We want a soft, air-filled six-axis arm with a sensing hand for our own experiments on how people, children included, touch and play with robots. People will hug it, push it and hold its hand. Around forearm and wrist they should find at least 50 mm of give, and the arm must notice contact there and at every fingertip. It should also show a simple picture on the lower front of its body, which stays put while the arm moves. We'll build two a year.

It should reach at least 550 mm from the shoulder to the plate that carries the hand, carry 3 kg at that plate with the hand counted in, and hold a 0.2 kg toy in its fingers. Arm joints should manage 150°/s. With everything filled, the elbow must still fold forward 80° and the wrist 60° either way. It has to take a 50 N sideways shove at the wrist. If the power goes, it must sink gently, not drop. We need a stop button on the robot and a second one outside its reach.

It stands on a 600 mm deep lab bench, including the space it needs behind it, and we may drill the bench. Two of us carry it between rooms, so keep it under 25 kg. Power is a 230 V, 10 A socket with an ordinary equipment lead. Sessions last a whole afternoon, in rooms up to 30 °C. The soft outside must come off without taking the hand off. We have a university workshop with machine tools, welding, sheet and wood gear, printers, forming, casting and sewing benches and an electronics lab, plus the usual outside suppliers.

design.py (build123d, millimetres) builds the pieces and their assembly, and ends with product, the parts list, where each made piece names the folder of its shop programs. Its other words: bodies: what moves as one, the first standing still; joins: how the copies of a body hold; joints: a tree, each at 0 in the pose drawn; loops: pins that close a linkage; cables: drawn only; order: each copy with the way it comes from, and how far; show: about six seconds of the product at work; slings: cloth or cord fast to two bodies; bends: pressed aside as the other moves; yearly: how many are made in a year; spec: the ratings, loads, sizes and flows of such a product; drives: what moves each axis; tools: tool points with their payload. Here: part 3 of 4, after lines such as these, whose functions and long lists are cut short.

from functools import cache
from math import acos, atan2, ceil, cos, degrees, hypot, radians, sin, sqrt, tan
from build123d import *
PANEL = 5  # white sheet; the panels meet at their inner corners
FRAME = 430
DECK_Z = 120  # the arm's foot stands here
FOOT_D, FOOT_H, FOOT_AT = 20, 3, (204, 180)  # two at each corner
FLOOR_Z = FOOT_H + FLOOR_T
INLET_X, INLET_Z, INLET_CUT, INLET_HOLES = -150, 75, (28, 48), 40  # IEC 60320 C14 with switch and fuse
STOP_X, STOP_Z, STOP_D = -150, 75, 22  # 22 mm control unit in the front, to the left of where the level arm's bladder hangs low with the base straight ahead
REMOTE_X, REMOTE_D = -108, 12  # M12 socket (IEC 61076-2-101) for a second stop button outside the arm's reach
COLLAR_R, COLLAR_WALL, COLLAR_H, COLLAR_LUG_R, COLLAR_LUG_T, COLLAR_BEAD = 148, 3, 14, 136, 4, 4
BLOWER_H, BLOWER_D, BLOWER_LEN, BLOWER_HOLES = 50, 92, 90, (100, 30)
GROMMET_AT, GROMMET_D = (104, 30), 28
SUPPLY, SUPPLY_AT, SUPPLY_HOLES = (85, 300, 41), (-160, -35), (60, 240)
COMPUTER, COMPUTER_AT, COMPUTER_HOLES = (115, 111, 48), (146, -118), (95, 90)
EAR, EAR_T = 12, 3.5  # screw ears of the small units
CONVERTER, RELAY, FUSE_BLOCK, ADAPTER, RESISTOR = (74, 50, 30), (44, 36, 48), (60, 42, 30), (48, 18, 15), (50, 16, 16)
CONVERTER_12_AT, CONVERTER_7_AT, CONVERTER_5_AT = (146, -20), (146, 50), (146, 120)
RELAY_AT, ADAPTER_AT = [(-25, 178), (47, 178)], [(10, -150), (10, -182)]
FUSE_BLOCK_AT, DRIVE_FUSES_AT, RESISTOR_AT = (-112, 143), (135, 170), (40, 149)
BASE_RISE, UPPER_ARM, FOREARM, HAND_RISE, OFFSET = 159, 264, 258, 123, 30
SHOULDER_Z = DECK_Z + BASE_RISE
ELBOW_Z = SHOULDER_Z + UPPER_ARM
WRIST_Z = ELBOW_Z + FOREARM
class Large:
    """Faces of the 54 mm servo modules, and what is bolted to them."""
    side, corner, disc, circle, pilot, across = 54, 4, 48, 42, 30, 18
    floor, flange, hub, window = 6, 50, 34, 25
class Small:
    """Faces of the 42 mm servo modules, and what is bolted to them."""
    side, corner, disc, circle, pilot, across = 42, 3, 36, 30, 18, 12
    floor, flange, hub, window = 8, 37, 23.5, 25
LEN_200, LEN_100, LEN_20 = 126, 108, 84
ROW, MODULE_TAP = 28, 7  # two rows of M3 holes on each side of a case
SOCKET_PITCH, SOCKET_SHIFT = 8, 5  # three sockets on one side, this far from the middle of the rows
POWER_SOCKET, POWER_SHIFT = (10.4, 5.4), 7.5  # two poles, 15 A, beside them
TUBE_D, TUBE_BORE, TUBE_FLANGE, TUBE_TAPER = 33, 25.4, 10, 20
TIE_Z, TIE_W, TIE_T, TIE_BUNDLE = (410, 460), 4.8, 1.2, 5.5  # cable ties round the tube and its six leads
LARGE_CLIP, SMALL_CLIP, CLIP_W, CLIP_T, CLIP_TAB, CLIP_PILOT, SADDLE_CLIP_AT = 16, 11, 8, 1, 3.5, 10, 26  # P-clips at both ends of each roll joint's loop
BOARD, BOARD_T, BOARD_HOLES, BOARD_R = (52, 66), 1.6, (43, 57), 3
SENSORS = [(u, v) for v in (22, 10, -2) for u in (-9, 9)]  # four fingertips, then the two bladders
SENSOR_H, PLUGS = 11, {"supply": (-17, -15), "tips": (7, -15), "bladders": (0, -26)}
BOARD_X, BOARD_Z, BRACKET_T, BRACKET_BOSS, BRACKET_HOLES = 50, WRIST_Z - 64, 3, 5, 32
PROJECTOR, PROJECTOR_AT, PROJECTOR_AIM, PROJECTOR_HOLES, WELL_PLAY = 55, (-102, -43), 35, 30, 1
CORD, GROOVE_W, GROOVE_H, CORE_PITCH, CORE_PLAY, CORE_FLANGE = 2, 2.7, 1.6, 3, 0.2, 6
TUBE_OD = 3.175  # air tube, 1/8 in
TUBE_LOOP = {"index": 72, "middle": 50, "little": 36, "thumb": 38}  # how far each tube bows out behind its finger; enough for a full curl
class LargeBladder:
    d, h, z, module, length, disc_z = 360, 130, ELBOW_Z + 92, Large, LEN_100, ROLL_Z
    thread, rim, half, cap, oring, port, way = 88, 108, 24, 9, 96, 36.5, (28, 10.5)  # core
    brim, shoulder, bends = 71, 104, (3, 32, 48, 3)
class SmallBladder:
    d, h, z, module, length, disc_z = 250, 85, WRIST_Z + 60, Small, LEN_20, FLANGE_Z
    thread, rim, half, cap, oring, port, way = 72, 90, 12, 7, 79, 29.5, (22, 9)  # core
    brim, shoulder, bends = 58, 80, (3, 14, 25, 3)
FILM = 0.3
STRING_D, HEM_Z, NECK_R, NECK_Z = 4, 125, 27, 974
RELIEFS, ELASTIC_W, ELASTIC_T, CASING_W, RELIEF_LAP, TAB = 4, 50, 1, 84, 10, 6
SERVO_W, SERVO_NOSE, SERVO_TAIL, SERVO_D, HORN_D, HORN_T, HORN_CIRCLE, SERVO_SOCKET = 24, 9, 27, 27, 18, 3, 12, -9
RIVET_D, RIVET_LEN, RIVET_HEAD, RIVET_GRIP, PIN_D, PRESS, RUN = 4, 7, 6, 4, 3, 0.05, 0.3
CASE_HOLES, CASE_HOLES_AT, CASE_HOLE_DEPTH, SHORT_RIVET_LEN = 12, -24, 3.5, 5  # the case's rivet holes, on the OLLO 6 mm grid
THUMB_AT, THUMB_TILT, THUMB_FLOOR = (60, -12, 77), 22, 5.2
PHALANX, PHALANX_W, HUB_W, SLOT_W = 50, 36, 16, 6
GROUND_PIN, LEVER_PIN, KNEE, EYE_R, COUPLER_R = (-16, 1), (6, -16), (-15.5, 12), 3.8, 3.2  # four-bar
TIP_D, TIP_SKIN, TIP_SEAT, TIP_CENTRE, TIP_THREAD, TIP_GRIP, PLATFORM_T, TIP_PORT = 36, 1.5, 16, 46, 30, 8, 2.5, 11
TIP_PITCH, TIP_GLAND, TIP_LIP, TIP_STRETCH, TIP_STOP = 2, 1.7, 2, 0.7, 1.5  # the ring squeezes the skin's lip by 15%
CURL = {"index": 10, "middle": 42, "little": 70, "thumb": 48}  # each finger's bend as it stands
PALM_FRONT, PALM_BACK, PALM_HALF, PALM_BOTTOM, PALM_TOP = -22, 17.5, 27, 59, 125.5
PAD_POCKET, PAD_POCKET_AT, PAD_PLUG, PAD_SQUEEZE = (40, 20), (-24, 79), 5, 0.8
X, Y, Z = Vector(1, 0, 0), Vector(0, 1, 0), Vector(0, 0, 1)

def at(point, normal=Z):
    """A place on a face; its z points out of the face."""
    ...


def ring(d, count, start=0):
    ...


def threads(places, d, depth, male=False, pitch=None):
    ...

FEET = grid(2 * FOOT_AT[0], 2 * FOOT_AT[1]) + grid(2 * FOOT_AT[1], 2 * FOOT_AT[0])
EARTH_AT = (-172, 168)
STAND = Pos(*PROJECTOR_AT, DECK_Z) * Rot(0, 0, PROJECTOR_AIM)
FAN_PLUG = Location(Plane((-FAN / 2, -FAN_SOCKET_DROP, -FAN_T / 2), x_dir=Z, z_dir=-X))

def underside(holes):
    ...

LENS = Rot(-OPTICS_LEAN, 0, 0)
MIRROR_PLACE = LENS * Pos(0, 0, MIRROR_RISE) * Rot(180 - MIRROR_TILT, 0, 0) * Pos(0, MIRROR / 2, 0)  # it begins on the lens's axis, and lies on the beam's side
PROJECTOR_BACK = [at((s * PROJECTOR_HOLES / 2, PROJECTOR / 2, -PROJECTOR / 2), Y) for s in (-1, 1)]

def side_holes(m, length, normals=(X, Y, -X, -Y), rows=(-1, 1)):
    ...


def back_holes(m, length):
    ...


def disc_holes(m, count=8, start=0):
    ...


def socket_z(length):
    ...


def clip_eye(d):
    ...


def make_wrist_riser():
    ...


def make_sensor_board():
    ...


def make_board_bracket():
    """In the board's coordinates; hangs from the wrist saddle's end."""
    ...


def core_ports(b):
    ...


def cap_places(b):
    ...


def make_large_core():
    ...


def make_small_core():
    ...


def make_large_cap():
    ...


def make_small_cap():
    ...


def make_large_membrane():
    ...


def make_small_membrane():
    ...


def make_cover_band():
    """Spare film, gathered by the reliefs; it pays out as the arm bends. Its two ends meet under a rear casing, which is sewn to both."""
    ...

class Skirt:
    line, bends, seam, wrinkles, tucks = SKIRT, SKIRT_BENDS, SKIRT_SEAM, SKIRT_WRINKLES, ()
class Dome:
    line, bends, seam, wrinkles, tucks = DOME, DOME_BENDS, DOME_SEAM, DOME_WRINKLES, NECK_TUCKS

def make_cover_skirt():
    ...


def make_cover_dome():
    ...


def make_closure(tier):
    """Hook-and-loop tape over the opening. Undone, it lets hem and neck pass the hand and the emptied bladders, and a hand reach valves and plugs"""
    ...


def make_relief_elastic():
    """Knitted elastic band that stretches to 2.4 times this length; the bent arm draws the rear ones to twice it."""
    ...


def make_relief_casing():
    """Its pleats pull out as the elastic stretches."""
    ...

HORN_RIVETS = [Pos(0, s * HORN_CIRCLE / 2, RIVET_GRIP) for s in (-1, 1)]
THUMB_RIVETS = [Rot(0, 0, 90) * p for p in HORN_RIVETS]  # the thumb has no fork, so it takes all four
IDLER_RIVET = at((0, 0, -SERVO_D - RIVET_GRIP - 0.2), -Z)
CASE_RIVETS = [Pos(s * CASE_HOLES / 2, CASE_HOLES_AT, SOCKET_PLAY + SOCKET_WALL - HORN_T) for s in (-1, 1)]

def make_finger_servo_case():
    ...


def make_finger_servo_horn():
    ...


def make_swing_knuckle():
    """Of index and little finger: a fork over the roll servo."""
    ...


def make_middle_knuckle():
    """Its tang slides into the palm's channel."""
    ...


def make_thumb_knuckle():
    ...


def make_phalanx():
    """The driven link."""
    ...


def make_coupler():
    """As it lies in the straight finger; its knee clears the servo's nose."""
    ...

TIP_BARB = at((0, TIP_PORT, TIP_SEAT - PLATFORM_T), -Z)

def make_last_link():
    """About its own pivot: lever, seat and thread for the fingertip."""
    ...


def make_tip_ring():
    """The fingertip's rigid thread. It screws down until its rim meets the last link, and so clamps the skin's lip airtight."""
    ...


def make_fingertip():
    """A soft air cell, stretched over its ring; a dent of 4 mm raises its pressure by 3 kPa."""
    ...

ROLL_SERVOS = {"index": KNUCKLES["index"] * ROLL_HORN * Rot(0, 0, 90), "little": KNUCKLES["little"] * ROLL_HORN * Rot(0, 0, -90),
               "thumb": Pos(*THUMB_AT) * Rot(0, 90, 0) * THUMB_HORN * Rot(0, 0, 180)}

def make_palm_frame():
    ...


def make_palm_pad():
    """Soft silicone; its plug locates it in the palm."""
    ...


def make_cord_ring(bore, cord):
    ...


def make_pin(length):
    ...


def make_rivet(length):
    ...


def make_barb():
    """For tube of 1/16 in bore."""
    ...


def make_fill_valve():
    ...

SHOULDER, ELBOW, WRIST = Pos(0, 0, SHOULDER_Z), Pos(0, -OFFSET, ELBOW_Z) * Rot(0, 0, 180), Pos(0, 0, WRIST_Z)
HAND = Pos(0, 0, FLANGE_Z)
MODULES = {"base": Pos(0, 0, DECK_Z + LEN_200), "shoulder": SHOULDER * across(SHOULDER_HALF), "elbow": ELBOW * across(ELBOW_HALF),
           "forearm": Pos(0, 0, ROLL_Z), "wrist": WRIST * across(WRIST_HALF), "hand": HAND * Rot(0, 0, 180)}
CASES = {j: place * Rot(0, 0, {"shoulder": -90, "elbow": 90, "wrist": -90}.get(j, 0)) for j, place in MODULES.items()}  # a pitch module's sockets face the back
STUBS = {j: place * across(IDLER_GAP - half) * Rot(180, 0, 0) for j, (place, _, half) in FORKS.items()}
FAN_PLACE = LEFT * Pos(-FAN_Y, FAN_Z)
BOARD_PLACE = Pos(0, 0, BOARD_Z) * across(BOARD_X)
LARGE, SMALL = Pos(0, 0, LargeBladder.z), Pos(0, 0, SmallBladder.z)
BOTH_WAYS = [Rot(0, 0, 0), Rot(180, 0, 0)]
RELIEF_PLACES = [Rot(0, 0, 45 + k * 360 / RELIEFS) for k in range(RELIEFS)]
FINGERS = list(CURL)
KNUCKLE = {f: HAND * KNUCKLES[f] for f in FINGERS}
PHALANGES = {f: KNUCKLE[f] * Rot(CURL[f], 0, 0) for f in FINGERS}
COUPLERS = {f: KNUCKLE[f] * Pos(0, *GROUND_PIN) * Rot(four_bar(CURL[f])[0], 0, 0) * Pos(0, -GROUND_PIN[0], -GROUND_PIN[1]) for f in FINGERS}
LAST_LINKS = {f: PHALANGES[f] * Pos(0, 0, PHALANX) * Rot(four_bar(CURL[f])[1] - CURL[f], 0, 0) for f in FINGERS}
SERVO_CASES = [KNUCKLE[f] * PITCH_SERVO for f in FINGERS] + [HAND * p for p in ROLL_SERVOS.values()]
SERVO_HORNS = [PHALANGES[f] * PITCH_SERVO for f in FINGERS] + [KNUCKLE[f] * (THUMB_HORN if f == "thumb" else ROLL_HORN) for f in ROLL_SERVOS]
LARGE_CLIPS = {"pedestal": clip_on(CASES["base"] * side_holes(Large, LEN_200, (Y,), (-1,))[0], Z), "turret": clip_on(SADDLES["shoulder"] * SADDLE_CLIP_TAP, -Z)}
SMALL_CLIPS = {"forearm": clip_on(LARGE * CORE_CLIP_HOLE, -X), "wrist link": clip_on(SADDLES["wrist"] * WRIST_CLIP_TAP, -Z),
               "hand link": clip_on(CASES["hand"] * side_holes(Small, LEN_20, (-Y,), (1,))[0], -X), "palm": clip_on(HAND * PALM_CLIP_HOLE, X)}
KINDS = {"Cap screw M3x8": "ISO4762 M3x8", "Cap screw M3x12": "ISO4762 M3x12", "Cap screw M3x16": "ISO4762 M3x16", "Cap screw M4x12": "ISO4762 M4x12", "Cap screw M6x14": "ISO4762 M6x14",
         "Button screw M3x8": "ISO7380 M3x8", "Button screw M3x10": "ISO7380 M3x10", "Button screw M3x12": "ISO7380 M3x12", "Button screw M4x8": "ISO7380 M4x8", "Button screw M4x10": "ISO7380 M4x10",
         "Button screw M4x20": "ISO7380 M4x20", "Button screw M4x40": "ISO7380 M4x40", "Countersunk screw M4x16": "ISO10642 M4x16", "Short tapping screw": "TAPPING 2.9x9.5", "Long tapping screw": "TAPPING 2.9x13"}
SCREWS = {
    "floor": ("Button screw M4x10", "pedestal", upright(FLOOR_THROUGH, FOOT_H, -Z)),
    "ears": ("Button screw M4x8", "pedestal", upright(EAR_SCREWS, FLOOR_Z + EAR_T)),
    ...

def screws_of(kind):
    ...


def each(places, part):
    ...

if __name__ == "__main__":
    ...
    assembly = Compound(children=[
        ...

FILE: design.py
        MODULES["forearm"] * make_wrist_riser(),  # Wrist riser-1
        BOARD_PLACE * make_board_bracket(),  # Board bracket-1
        BOARD_PLACE * make_sensor_board(),  # Sensor board-1
        LARGE * make_large_core(),  # Large core-1
        *each([LARGE * w for w in BOTH_WAYS], make_large_membrane()),  # Large membrane
        *each([LARGE * p for p in cap_places(LargeBladder)], make_large_cap()),  # Large cap
        *each([LARGE * w * Pos(0, 0, LargeBladder.half - GROOVE_H / 2) for w in BOTH_WAYS], make_cord_ring(LargeBladder.oring, CORD)),  # Large O-ring
        SMALL * make_small_core(),  # Small core-1
        *each([SMALL * w for w in BOTH_WAYS], make_small_membrane()),  # Small membrane
        *each([SMALL * p for p in cap_places(SmallBladder)], make_small_cap()),  # Small cap
        *each([SMALL * w * Pos(0, 0, SmallBladder.half - GROOVE_H / 2) for w in BOTH_WAYS], make_cord_ring(SmallBladder.oring, CORD)),  # Small O-ring
        *each([LARGE * core_ports(LargeBladder)[1], SMALL * core_ports(SmallBladder)[1]], make_fill_valve()),  # Filling valve
        *each([LAST_LINKS[f] * TIP_BARB for f in FINGERS] + [LARGE * core_ports(LargeBladder)[0], SMALL * core_ports(SmallBladder)[0]], make_barb()),  # Barb
        Pos(0, 0, 0) * make_cover_skirt(),  # Cover skirt-1
        Pos(0, 0, 0) * make_cover_band(),  # Cover band-1
        Pos(0, 0, 0) * make_cover_dome(),  # Cover dome-1
        Pos(0, 0, 0) * make_closure(Skirt),  # Skirt closure-1
        Pos(0, 0, 0) * make_closure(Dome),  # Dome closure-1
        *each(RELIEF_PLACES, make_relief_elastic()),  # Relief elastic
        *each(RELIEF_PLACES, make_relief_casing()),  # Relief casing
        Pos(0, 0, HEM_Z) * make_cord_ring(2 * (COLLAR_R + FILM), STRING_D),  # Bottom drawstring-1
        Pos(0, 0, NECK_Z) * make_cord_ring(2 * (NECK_R + FILM), STRING_D),  # Neck drawstring-1
        HAND * make_palm_frame(),  # Palm frame-1
        HAND * Location(Plane.XZ.offset(-PALM_FRONT)) * make_palm_pad(),  # Palm pad-1
        *each(SERVO_CASES, make_finger_servo_case()),  # Finger servo case
        *each(SERVO_HORNS, make_finger_servo_horn()),  # Finger servo horn
        *each([KNUCKLE["index"], KNUCKLE["little"]], make_swing_knuckle()),  # Swing knuckle
        KNUCKLE["middle"] * make_middle_knuckle(),  # Middle knuckle-1
        KNUCKLE["thumb"] * make_thumb_knuckle(),  # Thumb knuckle-1
        *each(PHALANGES.values(), make_phalanx()),  # Phalanx
        *each(COUPLERS.values(), make_coupler()),  # Coupler
        *each(LAST_LINKS.values(), make_last_link()),  # Last link
        *each(LAST_LINKS.values(), make_fingertip()),  # Fingertip
        *each(LAST_LINKS.values(), make_tip_ring()),  # Tip ring
        *each([KNUCKLE[f] * at((-HUB_W / 2, *GROUND_PIN), X) for f in FINGERS] + [LAST_LINKS[f] * at((-HUB_W / 2, *LEVER_PIN), X) for f in FINGERS], make_pin(HUB_W)),  # Coupler pin
        *each([p * at((-HUB_W, 0, PHALANX), X) for p in PHALANGES.values()], make_pin(2 * HUB_W)),  # Joint pin
        *each([horn * p for horn in SERVO_HORNS for p in HORN_RIVETS] + [case * IDLER_RIVET for case in SERVO_CASES[:6]] + [SERVO_HORNS[-1] * p for p in THUMB_RIVETS], make_rivet(RIVET_LEN)),  # Rivet
        *each([case * p for case in SERVO_CASES for p in CASE_RIVETS], make_rivet(SHORT_RIVET_LEN)),  # Short rivet
        *screws_of("Cap screw M3x8"),  # Cap screw M3x8
        *screws_of("Cap screw M3x12"),  # Cap screw M3x12
        *screws_of("Cap screw M3x16"),  # Cap screw M3x16
        *screws_of("Cap screw M4x12"),  # Cap screw M4x12
        *screws_of("Cap screw M6x14"),  # Cap screw M6x14
        *screws_of("Button screw M3x8"),  # Button screw M3x8
        *screws_of("Button screw M3x10"),  # Button screw M3x10
        *screws_of("Button screw M3x12"),  # Button screw M3x12
        *screws_of("Button screw M4x8"),  # Button screw M4x8
        *screws_of("Button screw M4x10"),  # Button screw M4x10
        *screws_of("Button screw M4x20"),  # Button screw M4x20
        *screws_of("Button screw M4x40"),  # Button screw M4x40
        *screws_of("Countersunk screw M4x16"),  # Countersunk screw M4x16
        *screws_of("Short tapping screw"),  # Short tapping screw
        *screws_of("Long tapping screw"),  # Long tapping screw
    ])

# ---------------------------------------------------------------- product

def copies(piece, *numbers):
    return [f"{piece}-{n}" for n in numbers]


def screw_names(key):
    kind, before = SCREWS[key][0], 0
    for other, (k, _, places) in SCREWS.items():
        if other == key:
            return copies(kind, *range(before + 1, before + len(places) + 1))
        before += len(places) * (k == kind)


def point(place, *local):
    return tuple(round(v, 3) for v in (place * Pos(*(local or (0, 0, 0)))).position)


def way(place, direction=Z):
    return tuple(round(v, 6) for v in (place * Pos(direction)).position - place.position)


def put(names, side=Z, travel=60):
    return {"put": names.split(", ") if isinstance(names, str) else names, "from": tuple(side), "travel": travel}


def wind_on(name, place, pitch, travel):
    return {**put(name, way(place), travel), "lead": pitch, "at": point(place)}


def screw_in(key, pick=slice(None)):
    """One step for each side that the screws of a set come from."""
    sides = {}
    for name, place in list(zip(screw_names(key), SCREWS[key][2]))[pick]:
        sides.setdefault(way(place), []).append(name)
    return [put(names, side, float(KINDS[SCREWS[key][0]].split("x")[1]) + 2) for side, names in sides.items()]


def group(name, *steps):
    return {"group": name, "steps": [{"put": steps[0].split(", ")}, *steps[1:]]}


def made(name, material, finish, **more):
    return {name: {"folder": name.lower().replace(" ", "_"), "material": material, "finish": finish, **more}}


def bought(name, what, material, finish, grams, **more):
    return {name: {"bought": what, "material": material, "finish": finish, "grams": grams, **more}}


def module(name, what, m, length, grams):
    holes = threads(side_holes(m, length) + back_holes(m, length), 3, MODULE_TAP)
    return {**bought(f"{name} case", what, "aluminium", "black anodised aluminium", grams - 60, threads=holes),
            **bought(f"{name} output", what, "aluminium", "aluminium", 60, threads=threads(disc_holes(m), 3, MODULE_TAP))}


def bladder_pieces(size, b):
    return {**made(f"{size} core", "resin", WHITE), **made(f"{size} cap", "resin", WHITE),
            **made(f"{size} membrane", "PVC", WHITE, flexible=True), f"{size} O-ring": {"bought": f"ORING {b.oring}x{CORD}"}}


WHITE, CREAM, MILKY, BLACK = "white plastic", "#e6dab4 plastic", "translucent #d5d8e6 plastic", "black anodised aluminium"
ALU, FINGER_SERVO = "aluminium 6061-T6", "DYNAMIXEL XL-320 servo 7.4 V, 238:1, with potentiometer"
ARM_PIECES = ["Foot angle", "Saddle", "Wrist saddle", "Idler stub", "Wrist idler stub", "Drive cheek", "Idler cheek", "Wrist drive cheek", "Wrist idler cheek", "Shoulder bridge", "Elbow bridge",
              "Wrist bridge", "Upper arm tube", "Forearm spool", "Wrist riser"]

PIECES = {name: piece for some in [
    made("Floor", "aluminium 5052-H32", "aluminium"), *(made(n, ALU, "aluminium") for n in ("Deck", "Corner post", "Deck post")),
    *(made(n, "ABS V0", WHITE) for n in ("Top quarter", "Front panel", "Side panel", "Left panel", "Back panel")),
    *(made(n, "PA12", WHITE) for n in ("Duct", "Inlet guard", "Collar", "Optics stand", "Board bracket")),
    *(made(n, ALU, BLACK) for n in ARM_PIECES), made("Sensor board", "FR4", "green"),
    bladder_pieces("Large", LargeBladder), bladder_pieces("Small", SmallBladder),
    *(made(n, "fabric", MILKY) for n in ("Cover skirt", "Cover band", "Cover dome", "Relief casing")), made("Relief elastic", "fabric", "white"),
    *(made(n, "resin", WHITE) for n in ("Palm frame", "Swing knuckle", "Middle knuckle", "Thumb knuckle", "Coupler")),
    made("Phalanx", "resin", "#efe9d6 plastic"), made("Last link", "resin", CREAM), made("Tip ring", "resin", CREAM),
    made("Fingertip", "silicone", "#e6dab4 rubber"), made("Palm pad", "silicone", "#eeeadb rubber"),
    module("Servo 200 W", "DYNAMIXEL PRO H54-200 servo actuator 24 V 200 W, cycloidal 502:1, with encoders and driver", Large, LEN_200, 855),
    module("Servo 100 W", "DYNAMIXEL PRO H54-100 servo actuator 24 V 100 W, cycloidal 502:1, with encoders and driver", Large, LEN_100, 730),
    module("Servo 20 W", "DYNAMIXEL PRO H42-20 servo actuator 24 V 20 W, cycloidal 304:1, with encoders and driver", Small, LEN_20, 340),
    bought("Finger servo case", FINGER_SERVO, "ABS", "black plastic", 16), bought("Finger servo horn", FINGER_SERVO, "ABS", "grey plastic", 1),
    bought("Supply", "enclosed power supply 230 V to 24 V 1600 W with fan, terminal cover and DC-OK contact", "aluminium", "aluminium", 1800, threads=threads(underside(SUPPLY_HOLES), 4, 6)),
    bought("Computer", "mini PC 12 V 60 W", "aluminium", "dark grey plastic", 600, threads=threads(underside(COMPUTER_HOLES), 4, 6)),
    bought("Converter 12 V", "DC-DC converter 24 V to 12 V 10 A", "aluminium", "aluminium", 200), bought("Converter 7 V", "DC-DC converter 24 V to 7.4 V 10 A with 7.5 A output fuse", "aluminium", "aluminium", 200),
    bought("Converter 5 V", "DC-DC converter 24 V to 5 V 5 A", "aluminium", "aluminium", 200),
    bought("Drive relay", "changeover power relay, coil 24 V with suppressor diode, contact 80 A DC", "PA6", "black plastic", 110),
    bought("Braking resistor", "aluminium-clad resistor 1.5 ohm 50 W", "aluminium", "aluminium", 30),
    bought("Fuse block", "blade fuse block, 4 ways with return bar: 7.5, 2, 1 and 1 A", "PA6", "black plastic", 90),
    bought("Drive fuse block", "blade fuse block 100 A, 6 ways with return bar: 15, 15, 10, 10, 5 and 5 A", "PA6", "black plastic", 110),
    bought("Bus adapter", "USB adapter for RS-485 and TTL buses, in a case with screw ears", "ABS", "black plastic", 12),
    bought("Blower", "in-line blower 12 V 36 W, 153 m3/h, for 76 mm duct", "ABS", WHITE, 400),
    bought("Exhaust fan", "brushless axial fan 60 x 60 x 25, 24 V 6 W, 65 m3/h, 130 Pa, with keyed two-pole socket", "PBT-GF30 V0", "black plastic", 80),
    bought("Fan guard", "wire finger guard 60 mm", "steel", "chrome", 10),
    bought("Mains inlet", "IEC 60320 C14 inlet with rocker switch, 10 A fuse and insulating boot", "PA6", "black plastic", 35),
    bought("Stop button", "latching emergency stop switch 22 mm, 2 NC", "PA6", "red plastic", 45, threads=threads([Pos(0, 0, 0)], STOP_D, 14, True, 1)),
    bought("Stop button nut", "panel nut M22x1", "brass", "nickel", 6, threads=threads([Pos(0, 0, 5)], STOP_D, 5, False, 1)),
    bought("Stop socket", "M12 panel socket, 4 poles, with the plug of the second stop button: latching emergency stop switch, 2 NC, boxed, on a 5 m lead", "brass", "nickel", 40, threads=threads([Pos(0, 0, 0)], REMOTE_D, 12, True, 1)),
    bought("Stop socket nut", "panel nut M12x1", "brass", "nickel", 3, threads=threads([Pos(0, 0, 3)], REMOTE_D, 3, False, 1)),
    bought("Earth tag", "two M4 ring terminals with toothed washer", "brass", "tin", 1), bought("Grommet", "open grommet for a 28 mm hole", "rubber EPDM", "black rubber", 4),
    bought("Projector", "pico projector 5 V 10 W with HDMI", "aluminium", "dark grey plastic", 190, threads=threads(PROJECTOR_BACK, 3, MODULE_TAP)),
    bought("Mirror", "front-surface mirror 40 x 40 x 2", "glass", "chrome", 10),
    bought("Barb", "push-in barb for 1/16 in tube", "PA6", WHITE, 0.1), bought("Filling valve", "Luer check valve", "PC", "clear", 0.5),
    bought("Cable tie", "cable tie 4.8 x 200", "PA6", "black plastic", 1, flexible=True),
    bought("Large clip", f"P-clip for a {LARGE_CLIP} mm bundle", "PA6", WHITE, 0.7), bought("Small clip", f"P-clip for an {SMALL_CLIP} mm bundle", "PA6", WHITE, 0.5),
    bought("Rivet", "OLLO plastic push rivet 4 x 7", "PA6", "dark grey plastic", 0.15), bought("Short rivet", "OLLO plastic push rivet 4 x 5", "PA6", "dark grey plastic", 0.1),
    bought("Skirt closure", "hook-and-loop tape 20 x 270", "fabric", MILKY, 4), bought("Dome closure", "hook-and-loop tape 20 x 580", "fabric", MILKY, 8),
    *(bought(n, "elastic cord 4 mm", "rubber NR", "white rubber", g) for n, g in (("Bottom drawstring", 10), ("Neck drawstring", 2))),
    {"Rubber foot": {"bought": f"FOOT {FOOT_D}x{FOOT_H}"}, "Nut M3": {"bought": "ISO4032 M3"}, "Washer M6": {"bought": "ISO7089 M6"}, "Anchor nut": {"bought": "CLINCH M6"},
     "Washer M4": {"bought": "ISO7089 M4"}, "Lock nut M4": {"bought": "ISO10511 M4"},
     "Anchor washer": {"bought": "ISO7089 M12"}, "Bearing inner ring": {"bought": "BEARING 6802"}, "Bearing outer ring": {"bought": "BEARING 6802"},
     "Coupler pin": {"bought": f"ISO2338 {PIN_D}x{HUB_W}"}, "Joint pin": {"bought": f"ISO2338 {PIN_D}x{2 * HUB_W}"}},
    {kind: {"bought": standard} for kind, standard in KINDS.items()},
] for name, piece in some.items()}


def bladder_copies(size):
    return [f"{size} core-1", *(c for piece in ("membrane", "cap", "O-ring") for c in copies(f"{size} {piece}", 1, 2))]


KNUCKLE_COPY = {"index": "Swing knuckle-1", "middle": "Middle knuckle-1", "little": "Swing knuckle-2", "thumb": "Thumb knuckle-1"}
ROLL_NUMBER = {f: 5 + k for k, f in enumerate(ROLL_SERVOS)}
COVER = ["Cover skirt-1", "Cover band-1", "Cover dome-1"]
ELASTICS, CASINGS = (copies(piece, *range(1, RELIEFS + 1)) for piece in ("Relief elastic", "Relief casing"))
BODIES = {
    "pedestal": ["Floor-1"],
    "turret": ["Servo 200 W output-1", "Saddle-1", "Servo 200 W case-2", "Idler stub-1", "Bearing inner ring-1"],
    "upper arm": ["Servo 200 W output-2", "Drive cheek-1", "Idler cheek-1", "Bearing outer ring-1", "Shoulder bridge-1", "Upper arm tube-1", "Cable tie-1", "Cable tie-2", "Saddle-2", "Servo 100 W case-1", "Idler stub-2", "Bearing inner ring-2"],
    "forearm": ["Servo 100 W output-1", "Drive cheek-2", "Idler cheek-2", "Bearing outer ring-2", "Elbow bridge-1", "Forearm spool-1", "Servo 100 W case-2", *bladder_copies("Large"), "Barb-5", "Filling valve-1", "Cover dome-1", "Dome closure-1"],
    "wrist link": ["Servo 100 W output-2", "Wrist riser-1", "Wrist saddle-1", "Servo 20 W case-1", "Wrist idler stub-1", "Bearing inner ring-3", "Board bracket-1", "Sensor board-1"],
    "hand link": ["Servo 20 W output-1", "Wrist drive cheek-1", "Wrist idler cheek-1", "Bearing outer ring-3", "Wrist bridge-1", "Servo 20 W case-2", *bladder_copies("Small"), "Barb-6", "Filling valve-2"],
    "palm": ["Servo 20 W output-2", "Palm frame-1", "Palm pad-1", "Neck drawstring-1", *copies("Finger servo case", 5, 6, 7), *copies("Rivet", 19, 20)],
}
for key, (_, body, _) in SCREWS.items():
    BODIES[body] += screw_names(key)
CLIP_COPY = {body: f"{size} clip-{n}" for size, clips in (("Large", LARGE_CLIPS), ("Small", SMALL_CLIPS)) for n, body in enumerate(clips, 1)}
for body, clip in CLIP_COPY.items():
    BODIES[body].append(clip)


def case_rivets(number):
    return copies("Short rivet", 2 * number - 1, 2 * number)


def hinge(name, on, moves, place, axis, limits=None):
    return {"name": name, "type": "hinge", "on": on, "moves": moves, "at": point(place), "axis": tuple(axis), **({"range": limits} if limits else {})}


OVERLOAD = 1.5


def arm_drive(joint, size, number, torque):
    return {"joint": joint, "by": [f"Servo {size} W case-{number}", f"Servo {size} W output-{number}"], "rated": torque, "peak": round(OVERLOAD * torque, 1), "speed": 175, "brake": False}


def finger_drive(joint, number):
    return {"joint": joint, "by": [f"Finger servo case-{number}", f"Finger servo horn-{number}"], "rated": 0.13, "peak": 0.39, "speed": 680, "brake": False}


JOINTS = [hinge("base", "pedestal", "turret", MODULES["base"], Z, [-180, 180]), hinge("shoulder", "turret", "upper arm", SHOULDER, X, [-90, 90]),
          hinge("elbow", "upper arm", "forearm", ELBOW, X, [-90, 97]), hinge("forearm roll", "forearm", "wrist link", MODULES["forearm"], Z, [-180, 180]),
          hinge("wrist", "wrist link", "hand link", WRIST, X, [-77, 77]), hinge("hand roll", "hand link", "palm", HAND, Z, [-180, 180])]
DRIVES = [arm_drive("base", 200, 1, 44), arm_drive("shoulder", 200, 2, 44), arm_drive("elbow", 100, 1, 25), arm_drive("forearm roll", 100, 2, 25), arm_drive("wrist", 20, 1, 5.1), arm_drive("hand roll", 20, 2, 5.1)]
ROLLS = {"index": (Y, [0, 90]), "little": (-Y, [0, 60]), "thumb": (-X, [-THUMB_TILT, 60 - THUMB_TILT])}
JOINS = [
    *([f"Rubber foot-{n}", "Floor-1", "glue"] for n in range(1, len(FEET) + 1)), ["Inlet guard-1", "Blower-1", "glue"], ["Mirror-1", "Optics stand-1", "glue"],
    *([nut, "Floor-1", "press"] for nut in copies("Anchor nut", 1, 2, 3, 4)), *([washer, "Floor-1", "glue"] for washer in copies("Anchor washer", 1, 2, 3, 4)),
    *([f"Bearing inner ring-{n}", stub, "press"] for n, stub in enumerate(("Idler stub-1", "Idler stub-2", "Wrist idler stub-1"), 1)),
    *([tie, "Upper arm tube-1", "tie"] for tie in copies("Cable tie", 1, 2)),
    *(join for n, size in enumerate(("Large", "Small"), 1) for join in ([f"{size} membrane-1", f"{size} membrane-2", "weld"],  # heat-sealed
                                                                        [f"Barb-{4 + n}", f"{size} core-1", "glue"], [f"Filling valve-{n}", f"{size} core-1", "glue"])),
    ["Cover skirt-1", "Cover band-1", "sew"], ["Cover band-1", "Cover dome-1", "sew"], *([strip, tier, "sew"] for strip in ELASTICS + CASINGS for tier in COVER[::2]),
    ["Skirt closure-1", "Cover skirt-1", "sew"], ["Dome closure-1", "Cover dome-1", "sew"],
    ["Bottom drawstring-1", "Cover skirt-1", "tie"], *(["Neck drawstring-1", under, "tie"] for under in ("Cover dome-1", "Dome closure-1", "Palm frame-1")),
    ["Palm pad-1", "Palm frame-1", "press"],
    ["Middle knuckle-1", "Palm frame-1", "snap"],
]
LOOPS, FINGER_STEPS = [], []
for n, f in enumerate(FINGERS, 1):
    knuckle, r = (f"{f} knuckle" if f in ROLLS else "palm"), ROLL_NUMBER.get(f)
    axis, rivets = way(KNUCKLE[f], X), copies("Rivet", 2 * n - 1, 2 * n)
    back, tip = Vector(axis) * -1, LAST_LINKS[f]
    BODIES.setdefault(knuckle, []).extend([KNUCKLE_COPY[f], f"Finger servo case-{n}", f"Coupler pin-{n}", f"Rivet-{14 + n}", *case_rivets(n)])
    BODIES[f"{f} phalanx"] = [f"Phalanx-{n}", f"Finger servo horn-{n}", f"Joint pin-{n}", *rivets]
    BODIES[f"{f} tip"] = [f"Last link-{n}", f"Fingertip-{n}", f"Tip ring-{n}", f"Barb-{n}", f"Coupler pin-{4 + n}"]
    BODIES[f"{f} coupler"] = [f"Coupler-{n}"]
    JOINS += [[f"Coupler pin-{n}", KNUCKLE_COPY[f], "glue"], [f"Coupler pin-{4 + n}", f"Last link-{n}", "glue"], [f"Joint pin-{n}", f"Phalanx-{n}", "glue"], [f"Barb-{n}", f"Last link-{n}", "glue"]]
    JOINS += [*([rivet, f"Finger servo case-{n}", "press"] for rivet in (f"Rivet-{14 + n}", *case_rivets(n))), *([rivet, f"Finger servo horn-{n}", "press"] for rivet in rivets)]
    JOINS.append([f"Fingertip-{n}", f"Tip ring-{n}", "press"])
    roll_steps = []
    if r:
        roll_rivets, out = copies("Rivet", 2 * r - 1, 2 * r, *((21, 22) if f == "thumb" else ())), way(SERVO_CASES[r - 1])
        BODIES[knuckle] += [f"Finger servo horn-{r}", *roll_rivets]
        JOINTS.append(hinge(f"{f} roll", "palm", knuckle, SERVO_CASES[r - 1], *ROLLS[f]))
        DRIVES.append(finger_drive(f"{f} roll", r))
        BODIES["palm"] += case_rivets(r)
        JOINS += [*([rivet, f"Finger servo case-{r}", "press"] for rivet in case_rivets(r)), *([rivet, f"Finger servo horn-{r}", "press"] for rivet in roll_rivets)]
        roll_steps = [put([f"Finger servo case-{r}", f"Finger servo horn-{r}"], way(KNUCKLE[f], -Z), 30), put(roll_rivets, out, 20)]
        if f != "thumb":
            JOINS.append([f"Rivet-{14 + r}", f"Finger servo case-{r}", "press"])
            roll_steps.append(put(f"Rivet-{14 + r}", -Y, 10))
    JOINTS += [hinge(f"{f} pitch", knuckle, f"{f} phalanx", KNUCKLE[f], axis, [-CURL[f], (90 if f == "thumb" else 100) - CURL[f]]), hinge(f"{f} tip", f"{f} phalanx", f"{f} tip", tip, axis),
               hinge(f"{f} coupler", knuckle, f"{f} coupler", KNUCKLE[f] * Pos(0, *GROUND_PIN), axis)]
    DRIVES.append(finger_drive(f"{f} pitch", n))
    LOOPS.append({"between": [f"{f} coupler", f"{f} tip"], "at": point(tip, 0, *LEVER_PIN), "axis": axis})
    FINGER_STEPS += [
        group(f"{f} cell", f"Tip ring-{n}", put(f"Fingertip-{n}", way(tip), 12)),
        group(f"{f} tip", f"Last link-{n}", put(f"Barb-{n}", way(tip, -Z), 6), wind_on(f"@{f} cell", tip, TIP_PITCH, 12)),
        group(f"{f} finger", KNUCKLE_COPY[f], *roll_steps, put([f"Finger servo case-{n}", f"Finger servo horn-{n}"], way(KNUCKLE[f]), 40), put(case_rivets(n), axis, 10),
              put(f"Coupler-{n}", way(KNUCKLE[f], -Y), 20), put(f"Coupler pin-{n}", axis, 20), put(f"@{f} tip", way(PHALANGES[f]), 30), put(f"Coupler pin-{4 + n}", axis, 20),
              put(f"Phalanx-{n}", way(PHALANGES[f], Y), 50), put(f"Joint pin-{n}", axis, 40), put(rivets, axis, 10), put(f"Rivet-{14 + n}", back, 10))]


def pitch_steps(joint, saddle, servo, number, stub, bearing):
    """A pitch module goes into its saddle, and takes its idler."""
    away = way(STUBS[joint])
    return [put(saddle, Z, 10), *screw_in(f"{joint} saddle"), put([f"{servo} case-{number}", f"{servo} output-{number}"]), *screw_in(f"{joint} case"),
            put(stub, away, 10), *screw_in(f"{joint} stub"), put([f"Bearing inner ring-{bearing}", f"Bearing outer ring-{bearing}"], away, 10)]


def fork_steps(joint, drive, link, idler):
    out, half = Vector(way(MODULES[joint])), len(SCREWS[f"{joint} fork"][2]) // 2
    return [put(drive, out, 10), *screw_in(f"{joint} disc"), put(link, Z, 20), *screw_in(f"{joint} fork", slice(half)), put(idler, -out, 10), *screw_in(f"{joint} fork", slice(half, None))]


def bladder_steps(size, n, place):
    return [group(f"{size} bladder", f"{size} core-1", put([f"Barb-{4 + n}", f"Filling valve-{n}"], Z, 10), put(f"{size} O-ring-1", Z, 100), put(f"{size} O-ring-2", -Z, 20),
                  put(f"{size} membrane-1", Z, 100), put(f"{size} membrane-2", -Z, 40), wind_on(f"{size} cap-1", place, CORE_PITCH, 60), wind_on(f"{size} cap-2", place * BOTH_WAYS[1], CORE_PITCH, 20)),
            put(f"@{size} bladder", Z, 200), *screw_in(f"{size.lower()} core")]


def clip_steps(body):
    return [put(CLIP_COPY[body], way(SCREWS[f"{body} clip"][2][0]), 10), *screw_in(f"{body} clip")]


ORDER = [
    {"put": ["Floor-1"]}, put(copies("Anchor nut", 1, 2, 3, 4), Z, 5), put(copies("Corner post", 1, 2, 3, 4) + copies("Deck post", 1, 2, 3, 4) + ["Supply-1", "Computer-1"]), *screw_in("floor"), put(copies("Rubber foot", *range(1, len(FEET) + 1)) + copies("Anchor washer", 1, 2, 3, 4), -Z, 5),
    group("blower", "Blower-1", put("Inlet guard-1", -Y, 20), put("Duct-1", Y, 25)), put("@blower", Z, 120),
    put("Converter 12 V-1, Converter 7 V-1, Converter 5 V-1, Drive relay-1, Drive relay-2, Braking resistor-1, Fuse block-1, Drive fuse block-1, Bus adapter-1, Bus adapter-2, Earth tag-1", Z, 120), *screw_in("ears"), *screw_in("earth"),
    group("deck", "Deck-1", put("Grommet-1", Z, 15)), put("@deck"), *screw_in("deck"), *screw_in("duct"),
    group("back", "Back panel-1", put("Mains inlet-1, Stop socket-1", Y), *screw_in("inlet"), put("Nut M3-1, Nut M3-2, Stop socket nut-1", -Y)), put("@back", Y),
    group("guard", "Fan guard-1", *screw_in("fan")),
    group("left", "Left panel-1", put("@guard", -X), put("Exhaust fan-1", X), put(copies("Washer M4", 1, 2, 3, 4), X, 15), put(copies("Lock nut M4", 1, 2, 3, 4), X, 15)), put("@left", -X),
    group("front", "Front panel-1", put("Stop button-1", -Y), put("Stop button nut-1", Y)), put("@front", -Y),
    put("Side panel-1", X), *screw_in("sides"), put(copies("Top quarter", 1, 2, 3, 4)), *screw_in("top"), *screw_in("corners"),
    group("foot", "Servo 200 W case-1, Servo 200 W output-1", put("Foot angle-1", X), put("Foot angle-2", -X), *screw_in("angles")), put("@foot"), put(copies("Washer M6", 1, 2, 3, 4), Z, 5), *screw_in("foot"),
    group("optics", "Optics stand-1", put("Mirror-1", way(STAND * MIRROR_PLACE), 5), put("Projector-1", way(STAND * LENS, -Y)), *screw_in("projector")), put("@optics", way(STAND * LENS), 65), *screw_in("stand"),
    put("Collar-1", Z, 150), *screw_in("collar"),
    *pitch_steps("shoulder", "Saddle-1", "Servo 200 W", 2, "Idler stub-1", 1),
    group("upper arm", "Shoulder bridge-1", put("Upper arm tube-1"), *screw_in("tube")), *fork_steps("shoulder", "Drive cheek-1", "@upper arm", "Idler cheek-1"),
    *pitch_steps("elbow", "Saddle-2", "Servo 100 W", 1, "Idler stub-2", 2),
    group("forearm", "Servo 100 W case-2, Servo 100 W output-2", put("Forearm spool-1", -Z), *screw_in("forearm case"), put("Elbow bridge-1", -Z), *screw_in("spool")),
    *fork_steps("elbow", "Drive cheek-2", "@forearm", "Idler cheek-2"),
    *clip_steps("pedestal"), *clip_steps("turret"), {"put": copies("Cable tie", 1, 2), "in_place": "tied"},
    *bladder_steps("Large", 1, LARGE), put("Wrist riser-1"), *screw_in("riser"),
    *pitch_steps("wrist", "Wrist saddle-1", "Servo 20 W", 1, "Wrist idler stub-1", 3), put("Board bracket-1", X, 10), *screw_in("bracket"), put("Sensor board-1", X, 10), *screw_in("board"),
    group("hand link", "Servo 20 W case-2, Servo 20 W output-2", put("Wrist bridge-1", -Z), *screw_in("hand case")), *fork_steps("wrist", "Wrist drive cheek-1", "@hand link", "Wrist idler cheek-1"),
    *clip_steps("forearm"), *clip_steps("wrist link"), *bladder_steps("Small", 2, SMALL), *clip_steps("hand link"), put("Palm frame-1", Z, 70), *screw_in("palm"), *FINGER_STEPS,
    put("@thumb finger", -Y, 50), put(case_rivets(7), X, 6), put("@middle finger", Z, 30), put("@index finger", X, 30), put("@little finger", -X, 30), put(case_rivets(5) + case_rivets(6), Y, 12),
    put("Palm pad-1", -Y, PAD_PLUG + 1), *clip_steps("palm"),
    # The cover is sewn on the bench, and lowered whole with its closures undone and the bladders empty
    group("cover", "Cover band-1", put("Cover skirt-1", -Z, 20), put("Cover dome-1", Z, 20), put("Skirt closure-1, Dome closure-1", Y, 20),
          *(put(strips[k], way(place, X), 20) for strips in (ELASTICS, CASINGS) for k, place in enumerate(RELIEF_PLACES))),
    put("@cover", Z, 1100), {"put": ["Bottom drawstring-1", "Neck drawstring-1"], "in_place": "tied"},
]


def cable(d, finish, *runs):
    """runs: the name of a body, then the points that it carries, and so on."""
    stops = []
    for item in runs:
        if isinstance(item, str):
            body = item
        else:
            stops.append((body, Vector(item)))
    points = [p for _, p in stops]
    legs = [(b - a).normalized() for a, b in zip(points, points[1:])]
    ways = [legs[0], *((a + b).normalized() for a, b in zip(legs, legs[1:])), legs[-1]]
    return {"d": d, "finish": f"{finish} rubber", "through": [[body, tuple(p), tuple(w)] for (body, p), w in zip(stops, ways)]}


def socket(joint, k, out=0, shift=0):
    """Signal socket k of an arm module (-1, 0, 1), or a point that far in front of it."""
    m, length = (Large, LEN_200) if joint in ("base", "shoulder") else (Large, LEN_100) if joint in ("elbow", "forearm") else (Small, LEN_20)
    return point(CASES[joint], SOCKET_PITCH * k, m.side / 2 - 4 + out, socket_z(length) + shift)


def power_socket(joint, out=0):
    return socket(joint, 0, out, POWER_SHIFT)


def terminal(size, place, dx, dy=0):
    """On top of one of the small units."""
    return place[0] + dx, place[1] + dy, FLOOR_Z + size[2]


def lead(d, colour, start, end, *between, rise=18):
    """A wire in the pedestal that leaves and meets its terminals from above."""
    return cable(d, colour, "pedestal", start, Vector(start) + Z * rise, *between, Vector(end) + Z * rise, end)


def through_deck(dx, dy):
    return [(GROMMET_AT[0] + dx, GROMMET_AT[1] + dy, DECK_Z + dz) for dz in (-16, 10)]


def supply_terminal(x):
    return SUPPLY_AT[0] + x, SUPPLY_AT[1] + SUPPLY[1] / 2 - 7, FLOOR_Z + SUPPLY[2] - 18


def computer_socket(k, out=0):
    return COMPUTER_AT[0] - COMPUTER[0] / 2 + 4 - out, COMPUTER_AT[1] + 22 * (k - 1.5), FLOOR_Z + COMPUTER[2] / 2


def loom(*runs):
    """The middle of a round bundle, given like a cable: at each stop its body and the plane across it."""
    stops, side = [], Vector(1, 1, 1)
    for body, spot, along in cable(0, "", *runs)["through"]:
        side = (side - Vector(along) * side.dot(Vector(along))).normalized()
        stops.append((body, Plane(spot, x_dir=side, z_dir=along)))
    return stops


def strand(stops, r, k, count):
    """The run of lead k of those that lie round a bundle's middle at radius r."""
    return [item for body, plane in stops for item in (body, plane.from_local_coords(ring(2 * r, count)[k]))]


def through_clip(body, heading):
    eye = Vector(point(LARGE_CLIPS[body], *clip_eye(LARGE_CLIP)) if body in LARGE_CLIPS else point(SMALL_CLIPS[body], *clip_eye(SMALL_CLIP)))
    return [eye + heading * (k * CLIP_W) for k in (-1, 0, 1)]


# Across each roll joint the bundle makes one free bow between two clips, long enough for half a turn either way: 245 mm at the base, 260 at the forearm, 145 at the hand.
# It passes each pitch joint outside the fork and across the axis, where bending takes no length from it
BASE_LOOM = loom("pedestal", *through_deck(0, -3), (94, 30, 154), (70, 36, 164), (46, 37, 164.5), *through_clip("pedestal", -X), (-18, 43, 164), (-48, 43, 166), (-69, 32, 180), "turret", (-75, 26, 201),
                 (-69, 32, 223), (-48, 44, 237), (-16, 46, 238), *through_clip("turret", X), (60, 33, 238), (81, 14, 247), (87, 1, 265), (87, 0, SHOULDER_Z), "upper arm", (87, -14, 322), (72, -12, 352), (22, -2, 376))
ELBOW_LOOM = loom("upper arm", (26, -8, 486), (54, -26, 497), (73, -OFFSET, 514), (76, -OFFSET, ELBOW_Z), "forearm", (76, -6, 568), (68, 30, 579), (48, 40, 582), (26, 39, 584))
FOREARM_LOOM = loom("forearm", (-32, 42, 679), *through_clip("forearm", -Y), (-51, -13, 679), (-72, -26, 688), (-106, -28, 708), "wrist link", (-126, -22, 734), (-113, -21, 762), (-74, -22, 767), (-47, -9, 766),
                    *through_clip("wrist link", Y), (-32, 34, 763), (-16, 35, 761))
HAND_LOOM = loom("hand link", *through_clip("hand link", Z), (9, 40, 926), (22, 57, 930), "palm", (20, 76, 934), (2, 80, 938), (-8, 62, 941), (-2, 42, 942), (0, 29, 943))
PALM_LOOM = loom("palm", *through_clip("palm", Z))


def along_tube(x):
    """Side by side under the upper arm's ties."""
    return ["upper arm", *((x, sqrt((TUBE_D / 2 + 2.7) ** 2 - x**2) - OFFSET, z) for z in (TIE_Z[0] - 12, *TIE_Z, TIE_Z[1] + 10))]


def past_elbow(k, x):
    """From the upper arm to the top of the large bladder's core."""
    return [*strand(ELBOW_LOOM, 3.8, k, 5), (x + 2, 33.5, 593), *((x, 32, z) for z in (604, 616, 656, 668))]


def past_forearm_roll(k=None):
    return strand(FOREARM_LOOM, 0 if k is None else 3.5, k or 0, 5)


def past_wrist(side, back, out, x):
    return ["wrist link", (side * (58 + out), 2 * back, 780), (side * (58 + out), 2 * back, WRIST_Z), "hand link", (side * (57 + out), back * 12, 822 - out / 2), (side * 50, back * (26 + out / 2), 832 - out / 4),
            (side * 24, back * (25 + out / 2), 835), (x + side * 3, back * 25.5, 837), *((x, back * 25.5, z) for z in (848, 866, 880))]


def into_stem(k, x):
    """From the small bladder's core, across the hand's roll joint, up the palm's stem and through the clip on its back."""
    return [*strand(HAND_LOOM, 3.3, k, 5), (x, 18, 954), (x, 19.5, 970), (x, 20.5, 990), *strand(PALM_LOOM, 3.3, k, 5)]


def servo_socket_point(number, side, out=0):
    return point(SERVO_CASES[number - 1], side * (SERVO_W / 2 - 4 + out), SERVO_SOCKET, -SERVO_D / 2)


def plug(name, out=0):
    return point(BOARD_PLACE, *PLUGS[name], BOARD_T + out)


def sensor(k, out=0):
    return point(BOARD_PLACE, *SENSORS[k], BOARD_T + SENSOR_H + out)


def tip_tube(k, finger):
    """From its sensor, past the wrist and up the palm's stem, in a loop behind the finger to the fingertip's barb."""
    tip, x, (u, v) = LAST_LINKS[finger], (5, 1.7, -1.7, 8.3)[k], SENSORS[k]
    bulge = TUBE_LOOP[finger]
    return cable(TUBE_OD, "light grey", "wrist link", sensor(k), sensor(k, 10), (80 - v / 4, u / 2, BOARD_Z + v + 12), *past_wrist(1, 1, 3.3 * k, x), *into_stem(k, x), *[(26, 38, 1036)] * (finger == "thumb"),
                 f"{finger} knuckle" if finger in ROLLS else "palm", point(KNUCKLE[finger], 0, 32, -22), f"{finger} phalanx", point(PHALANGES[finger], 0, bulge, bulge - 24),
                 f"{finger} tip", point(tip, 0, 32, -6), point(tip, 0, TIP_PORT + 1, 3), point(tip * TIP_BARB, 0, 0, 4))


# Rails: mains 230 V 8 A, through the inlet's switch and fuse to the supply; earth to a stud of its own on the floor plate.
#   24 V 67 A from the supply; the robot takes 40 A with every drive at its rating, and 57 A with every drive at its peak.
#   Drive rail: 10 mm2 through both drive relays in series to the drive fuse block. Each module holds its driver and encoders, and has a two-core feed to its 15 A power socket:
#     base, shoulder         9.3 A rated, 14 A peak each    15 A fuse each    1.5 mm2
#     elbow, forearm roll    5.5 A rated, 8.3 A peak each   10 A fuse each    1 mm2
#     wrist and hand roll    3 A rated, 4.5 A peak in all   5 A fuse          0.5 mm2, and on to the hand roll in the bus lead
#     7.4 V converter        2.6 A                          5 A fuse          its output, fused at 7.5 A, goes by 0.75 mm2 to the palm and by 0.5 mm2 to each finger servo (1.1 A at stall)
#   12 V 10 A (7.5 A way of the other fuse block) to blower (3 A) and computer (5 A); 5 V 5 A (2 A way) to projector (2 A) and sensor board (20 mA). These stay on at a stop.
#   24 V (a 1 A way of its own in that block) by 0.25 mm2 to the exhaust fan (0.25 A), which runs whenever the supply does.
# Stop: each relay's coil (1 A way) runs through its own contact of the stop button and its own two poles of the stop socket; either relay cuts all thirteen drives.
#   Both coils are fed through the supply's DC-OK contact (30 V 1 A, open under 21.6 V), so that the motors of a sinking arm can't hold the relays in at a mains cut.
#   The modules have no brakes. At a stop or a mains cut the second relay's back contact lays the braking resistor across the drive rail; the motors then brake
#   through their drivers' diodes, with 11 A at most from full speed. With the hand's load the arm sinks at 40 deg/s, with 3 kg more at the flange at 90.
# Signals: RS-485 and ground from bus adapter 1, chained through the six modules; the fingers' data line from bus adapter 2 joins their lead at the converter. Divided down to 3.1 V on the board,
#   the fingertip sensors go to the wrist module's analogue inputs and the bladder sensors to the forearm module's. HDMI and two USB leads leave the computer.
INLET_BACK, STOP_BACK, REMOTE_BACK = (FRAME / 2 + PANEL - depth for depth in (28, 42, 20))
EARTH = (*EARTH_AT, FLOOR_Z + EAR_T)
DC_OK = [supply_terminal(x) for x in (-2, -7)]
FUSE = [terminal(FUSE_BLOCK, FUSE_BLOCK_AT, dx, dy) for dx in (-25, -15, -5, 5, 15, 25) for dy in (-12, 12)]
WAYS = [terminal(FUSE_BLOCK, DRIVE_FUSES_AT, dx, -12) for dx in (-25, -15, -5, 5, 15, 25)]
DRIVE_PLUS, RESISTOR_RETURN, DRIVE_RETURN = (terminal(FUSE_BLOCK, DRIVE_FUSES_AT, dx, 12) for dx in (-25, 5, 25))
COILS, CONTACTS = ([[terminal(RELAY, place, dx, dy) for dx in (-14, 14, 0)] for place in RELAY_AT] for dy in (10, -8))  # contacts: make, common, back
IN_12, OUT_12, IN_7, OUT_7, IN_5, OUT_5 = (terminal(CONVERTER, place, dx, 12) for place in (CONVERTER_12_AT, CONVERTER_7_AT, CONVERTER_5_AT) for dx in (33, -33))
PROJECTOR_SOCKETS = [[point(STAND * LENS, -PROJECTOR / 2 - out, y, -45) for out in (20, 0)] for y in (10, -10)]
FAN_RUN = [(-90, 108), (-96, 44), (-120, 18), (-176, 14), (-198, -14), (-200, -60)]
BRANCH = into_stem(4, -6)[-1]


def feed(k):
    """From way k of the drive fuse block to under the grommet."""
    start = Vector(WAYS[k])
    return ["pedestal", start, start + Z * 16, (start.X, 130, 76), (GROMMET_AT[0] + 5 * k - 6, 56, 74), (GROMMET_AT[0] + 3 * k - 5, GROMMET_AT[1] + 3, 86)]


CABLES = [
    *(cable(2.5, colour, "pedestal", (INLET_X + dx, INLET_BACK, 62), (INLET_X + dx, INLET_BACK - 25, 62), Vector(supply_terminal(x)) + Z * 26, supply_terminal(x))
      for colour, dx, x in (("brown", -8, -32), ("blue", 0, -23))),
    cable(2.5, "green", "pedestal", (INLET_X + 8, INLET_BACK, 56), (INLET_X + 4, INLET_BACK - 14, 52), (EARTH[0] + 4, EARTH[1], 28), (EARTH[0] + 4, EARTH[1], EARTH[2])),
    lead(2.5, "green", supply_terminal(-14), (EARTH[0] - 4, EARTH[1], EARTH[2])),
    lead(4, "red", supply_terminal(4), FUSE[0], rise=26), lead(4, "black", supply_terminal(22), FUSE[2], rise=26),
    # Drive rail
    lead(6, "red", supply_terminal(12), CONTACTS[0][0], (-125, 112, 72), (-66, 146, 88), rise=20), lead(6, "red", CONTACTS[0][1], CONTACTS[1][0], (11, 170, 86), rise=10),
    lead(6, "red", CONTACTS[1][1], DRIVE_PLUS, (88, 176, 84), rise=12), lead(6, "black", supply_terminal(31), DRIVE_RETURN, (-108, 110, 68), (-50, 139, 74), (60, 144, 76), (140, 176, 76), rise=22),
    lead(4, "red", CONTACTS[1][2], terminal(RESISTOR, RESISTOR_AT, -20), (32, 156, 68), rise=12), lead(4, "black", terminal(RESISTOR, RESISTOR_AT, 20), RESISTOR_RETURN, (88, 164, 62), (122, 172, 68)),
    # Stop circuit
    lead(2, "red", FUSE[9], DC_OK[0], (-108, 142, 66), (-134, 130, 76), (-156, 114, 70)),
    cable(2, "red", "pedestal", DC_OK[1], Vector(DC_OK[1]) + Z * 26, (-170, 76, 64), (-174, 10, 66), (-172, -60, 66), (-160, -125, 70), (STOP_X + 5, 15 - STOP_BACK, STOP_Z), (STOP_X + 5, -STOP_BACK, STOP_Z)),
    cable(3, "red", "pedestal", (STOP_X - 5, -STOP_BACK, STOP_Z), (STOP_X - 5, 15 - STOP_BACK, STOP_Z), (-170, -115, 78), (-180, -50, 78), (-180, 50, 80), (-166, 116, 88), (-140, 152, 86), (-114, 166, 76),
          (REMOTE_X + 4, 178, STOP_Z), (REMOTE_X + 2, REMOTE_BACK - 10, STOP_Z), (REMOTE_X + 2, REMOTE_BACK, STOP_Z)),
    *(cable(2, "red", "pedestal", (REMOTE_X - 2, REMOTE_BACK, STOP_Z + dz), (REMOTE_X - 2, REMOTE_BACK - 10, STOP_Z + dz), (REMOTE_X + 6, 186, 94 + dz), (coil[0][0] - 14, 188, 94 + dz), Vector(coil[0]) + Z * 18, coil[0])
      for coil, dz in zip(COILS, (-2, 2))),
    *(lead(2, "black", coil[1], FUSE[3], (coil[1][0] - 14, y, 66), (-56, y, 52), (-112, 176, 56), rise=10) for coil, y in zip(COILS, (201, 205))),
    # Converters, blower, computer and projector
    lead(5, "black", FUSE[7], IN_12, (-84, 156, 88), (-30, 158, 100), (60, 158, 100), (170, 60, 84)), lead(4, "black", FUSE[5], IN_5, (-92, 162, 88), (-30, 165, 100), (60, 166, 100), (165, 142, 84)),
    lead(4, "black", WAYS[5], IN_7, (168, 110, 68)),
    cable(4, "black", "pedestal", OUT_12, Vector(OUT_12) + Z * 18, (75, -10, BLOWER_H + FLOOR_Z), (BLOWER_D / 2, -10, BLOWER_H + FLOOR_Z)),
    cable(4, "black", "pedestal", Vector(OUT_12) - Y * 24, Vector(OUT_12) - Y * 24 + Z * 18, (98, -54, 70), (84, -66, 60), (83, -78, 38), computer_socket(3, 7), computer_socket(3)),
    *(cable(3.5, "black", "pedestal", computer_socket(1 - k), computer_socket(1 - k, 18), (55, y, 18), (ADAPTER_AT[k][0] + ADAPTER[0] / 2, y, 16)) for k, (_, y) in enumerate(ADAPTER_AT)),
    cable(6, "black", "pedestal", computer_socket(2), computer_socket(2, 24), (30, -118, 62), (-60, -124, 76), (-120, -126, 78), (-140, -108, 78), *PROJECTOR_SOCKETS[1]),
    cable(3, "black", "pedestal", OUT_5, Vector(OUT_5) + Z * 14, (90, 134, 62), (40, 134, 56), (-50, 126, 56), (-120, 80, 70), (-160, -40, 74), (-158, -68, 74), *PROJECTOR_SOCKETS[0]),

    # Exhaust fan: the pair lies on the supply in a bow, so that the left panel draws off far enough to reach the plug
    *(cable(1.5, colour, "pedestal", start, Vector(start) + (0, -2, 8), Vector(start) + (0, -9, 13), *((x + s, y - s, FLOOR_Z + SUPPLY[2] + 2) for x, y in FAN_RUN), point(FAN_PLACE * FAN_PLUG, -s, 0, 20), point(FAN_PLACE * FAN_PLUG, -s, 0, 0))
      for colour, start, s in (("red", FUSE[11], -1.25), ("black", FUSE[10], 1.25))),
    # Arm: a feed for each module; angled plugs at the pitch modules, where the fork's bridge passes
    cable(6, "black", *feed(0), *through_deck(2, 8), (96, 48, 164), (62, 60, 188), (18, 60, 193), power_socket("base", 20), power_socket("base")),
    cable(6, "black", *feed(1), *strand(BASE_LOOM[:-7], 5, 0, 6), (52, 42, 246), (52, 37, 268), (32, 36, 279), (20, 36, 279), power_socket("shoulder", 9), power_socket("shoulder")),
    cable(5, "black", *feed(2), *strand(BASE_LOOM, 5, 2, 6), *along_tube(-2.5), (-8, 0, 494), (-14, 6, 514), (-13, 6, 534), power_socket("elbow", 9), power_socket("elbow")),
    cable(5, "black", *feed(3), *strand(BASE_LOOM, 5, 4, 6), *along_tube(2.5), *past_elbow(0, 10), (16, 44, 680), (12, 56, 691), power_socket("forearm", 20), power_socket("forearm")),
    cable(4, "black", *feed(4), *strand(BASE_LOOM, 5, 3, 6), *along_tube(7), *past_elbow(2, -6), (-12, 41, 679), *past_forearm_roll(0), (4, 31, 766), (13, 28, 780), (13, 28, 793), power_socket("wrist", 8), power_socket("wrist")),
    # The bus, from module to module
    cable(3, "black", "pedestal", terminal(ADAPTER, ADAPTER_AT[0], 15), (28, -148, 45), (80, -116, 76), (96, 10, 82), *through_deck(-5, 7), (90, 44, 160), (56, 54, 180), (6, 54, 184), socket("base", -1, 18), socket("base", -1)),
    cable(3, "black", "pedestal", socket("base", 1), socket("base", 1, 14), (24, 46, 186), (50, 44, 186), (58, 40, 175), *strand(BASE_LOOM[4:-7], 5, 1, 6), (46, 44, 248), (34, 46, 258), (12, 45, 263),
          socket("shoulder", 1, 12), socket("shoulder", 1)),
    cable(3, "black", "turret", socket("shoulder", -1), socket("shoulder", -1, 14), (24, 40, 288), (40, 38, 270), (48, 36, 250), *strand(BASE_LOOM[-7:], 5, 1, 6), *along_tube(-10.5), (-8, 0, 495), (-5, 7, 518),
          socket("elbow", -1, 12), socket("elbow", -1)),
    cable(3, "black", "upper arm", socket("elbow", 1), socket("elbow", 1, 12), (8, 8, 545), (14, 8, 516), (14, 2, 492), *past_elbow(1, -10), (-10, 38, 678), socket("forearm", -1, 10), socket("forearm", -1)),
    cable(3, "black", "forearm", socket("forearm", 1), socket("forearm", 1, 16), (-6, 52, 685), *past_forearm_roll(1), (-2, 31, 766), (5, 29, 780), socket("wrist", 1, 10), socket("wrist", 1)),
    cable(4, "black", "wrist link", socket("wrist", -1), socket("wrist", -1, 10), (-9, 27.5, 797), (-20, 27.5, 783), (-32, 29, 776), (-46, 27, 775), (-55, 12, 772), *past_wrist(-1, -1, 0, -3), (2, -32, 892),
          socket("hand", -1, 10), socket("hand", -1)),
    # Sensor board
    cable(3, "black", "pedestal", Vector(OUT_5) - Y * 12, Vector(OUT_5) - Y * 12 + Z * 18, (104, 90, 68), (102, 40, 74), *strand(BASE_LOOM, 0, 0, 6), *along_tube(10.5), *past_elbow(4, 4), (2, 44, 676), (-14, 50, 679),
          *past_forearm_roll(), (20, 32, 756), (48, 35, 756), (70, 30, 746), (78, 4, 728), plug("supply", 20), plug("supply")),
    cable(3, "black", "wrist link", plug("tips"), plug("tips", 20), (73, 28, 740), (56, 35, 764), (26, 29, 778), (18, 29, 794), socket("wrist", 0, 10), socket("wrist", 0)),
    cable(3, "black", "forearm", socket("forearm", 0), socket("forearm", 0, 16), (-12, 47, 685), *past_forearm_roll(2), (20, 30, 753), (48, 34, 752), (70, 30, 740), (78, 12, 718), plug("bladders", 20), plug("bladders")),
    # Hand: data joins the 7.4 V lead at the converter, runs up the arm, and branches behind the palm
    lead(2, "black", terminal(ADAPTER, ADAPTER_AT[1], 15), Vector(OUT_7) - Y * 8, (80, -124, 70), (100, -20, 76), (110, 36, 64)),
    cable(4, "black", "pedestal", OUT_7, Vector(OUT_7) + Z * 18, (108, 36, 78), *strand(BASE_LOOM, 5, 5, 6), *along_tube(-7), *past_elbow(3, -1), (-6, 48, 678), *past_forearm_roll(3),
          (20, 35, 760), (50, 37, 760), (70, 28, 764), (72, 8, 770), *past_wrist(1, 1, 13, -6), *into_stem(4, -6)),
    *(cable(3, "black", "palm", BRANCH, *between, servo_socket_point(number, side, 7), servo_socket_point(number, side)) for number, side, between in (
        (2, 1, [(4, 32, 1050)]), (5, -1, [(22, 28, 1028), (32, 20, 1017)]), (6, 1, [(-6, 30, 1030), (-22, 28, 1019), (-33, 21, 1015), (-33, 8, 1015)]))),
    cable(3, "black", "palm", BRANCH, (-4, 27, 1028), (-9, 24, 1008), (-9.5, 19.5, 990), (-9.5, 19, 975), (-3, 9, 964), (9, 0, 965), servo_socket_point(7, -1, 16), servo_socket_point(7, -1)),
    *(cable(3, "black", "palm", BRANCH, (x, 52, z), f"{f} knuckle", servo_socket_point(number, 1, 16), servo_socket_point(number, 1))
      for f, number, x, z in (("index", 1, 26, 1045), ("little", 3, -26, 1045), ("thumb", 4, 32, 1028))),
    # Air tubes, 1.588 mm bore
    *(tip_tube(k, f) for k, f in enumerate(FINGERS)),
    cable(TUBE_OD, "light grey", "forearm", point(LARGE * core_ports(LargeBladder)[0], 0, 0, 4), (37, 2, 683), (44, 20, 692), (36, 52, 684), (10, 66, 680), (-16, 58, 679), *past_forearm_roll(4),
          (20, 36, 755), (50, 38, 754), (76, 30, 748), (86, 6, 738), sensor(4, 14), sensor(4)),
    cable(TUBE_OD, "light grey", "wrist link", sensor(5), sensor(5, 12), (84, -4, 757), *past_wrist(1, -1, 3, 7), (12, -30, 896), (26, -20, 900), (31, -4, 896), point(SMALL * core_ports(SmallBladder)[0], 0, 0, 4)),
]
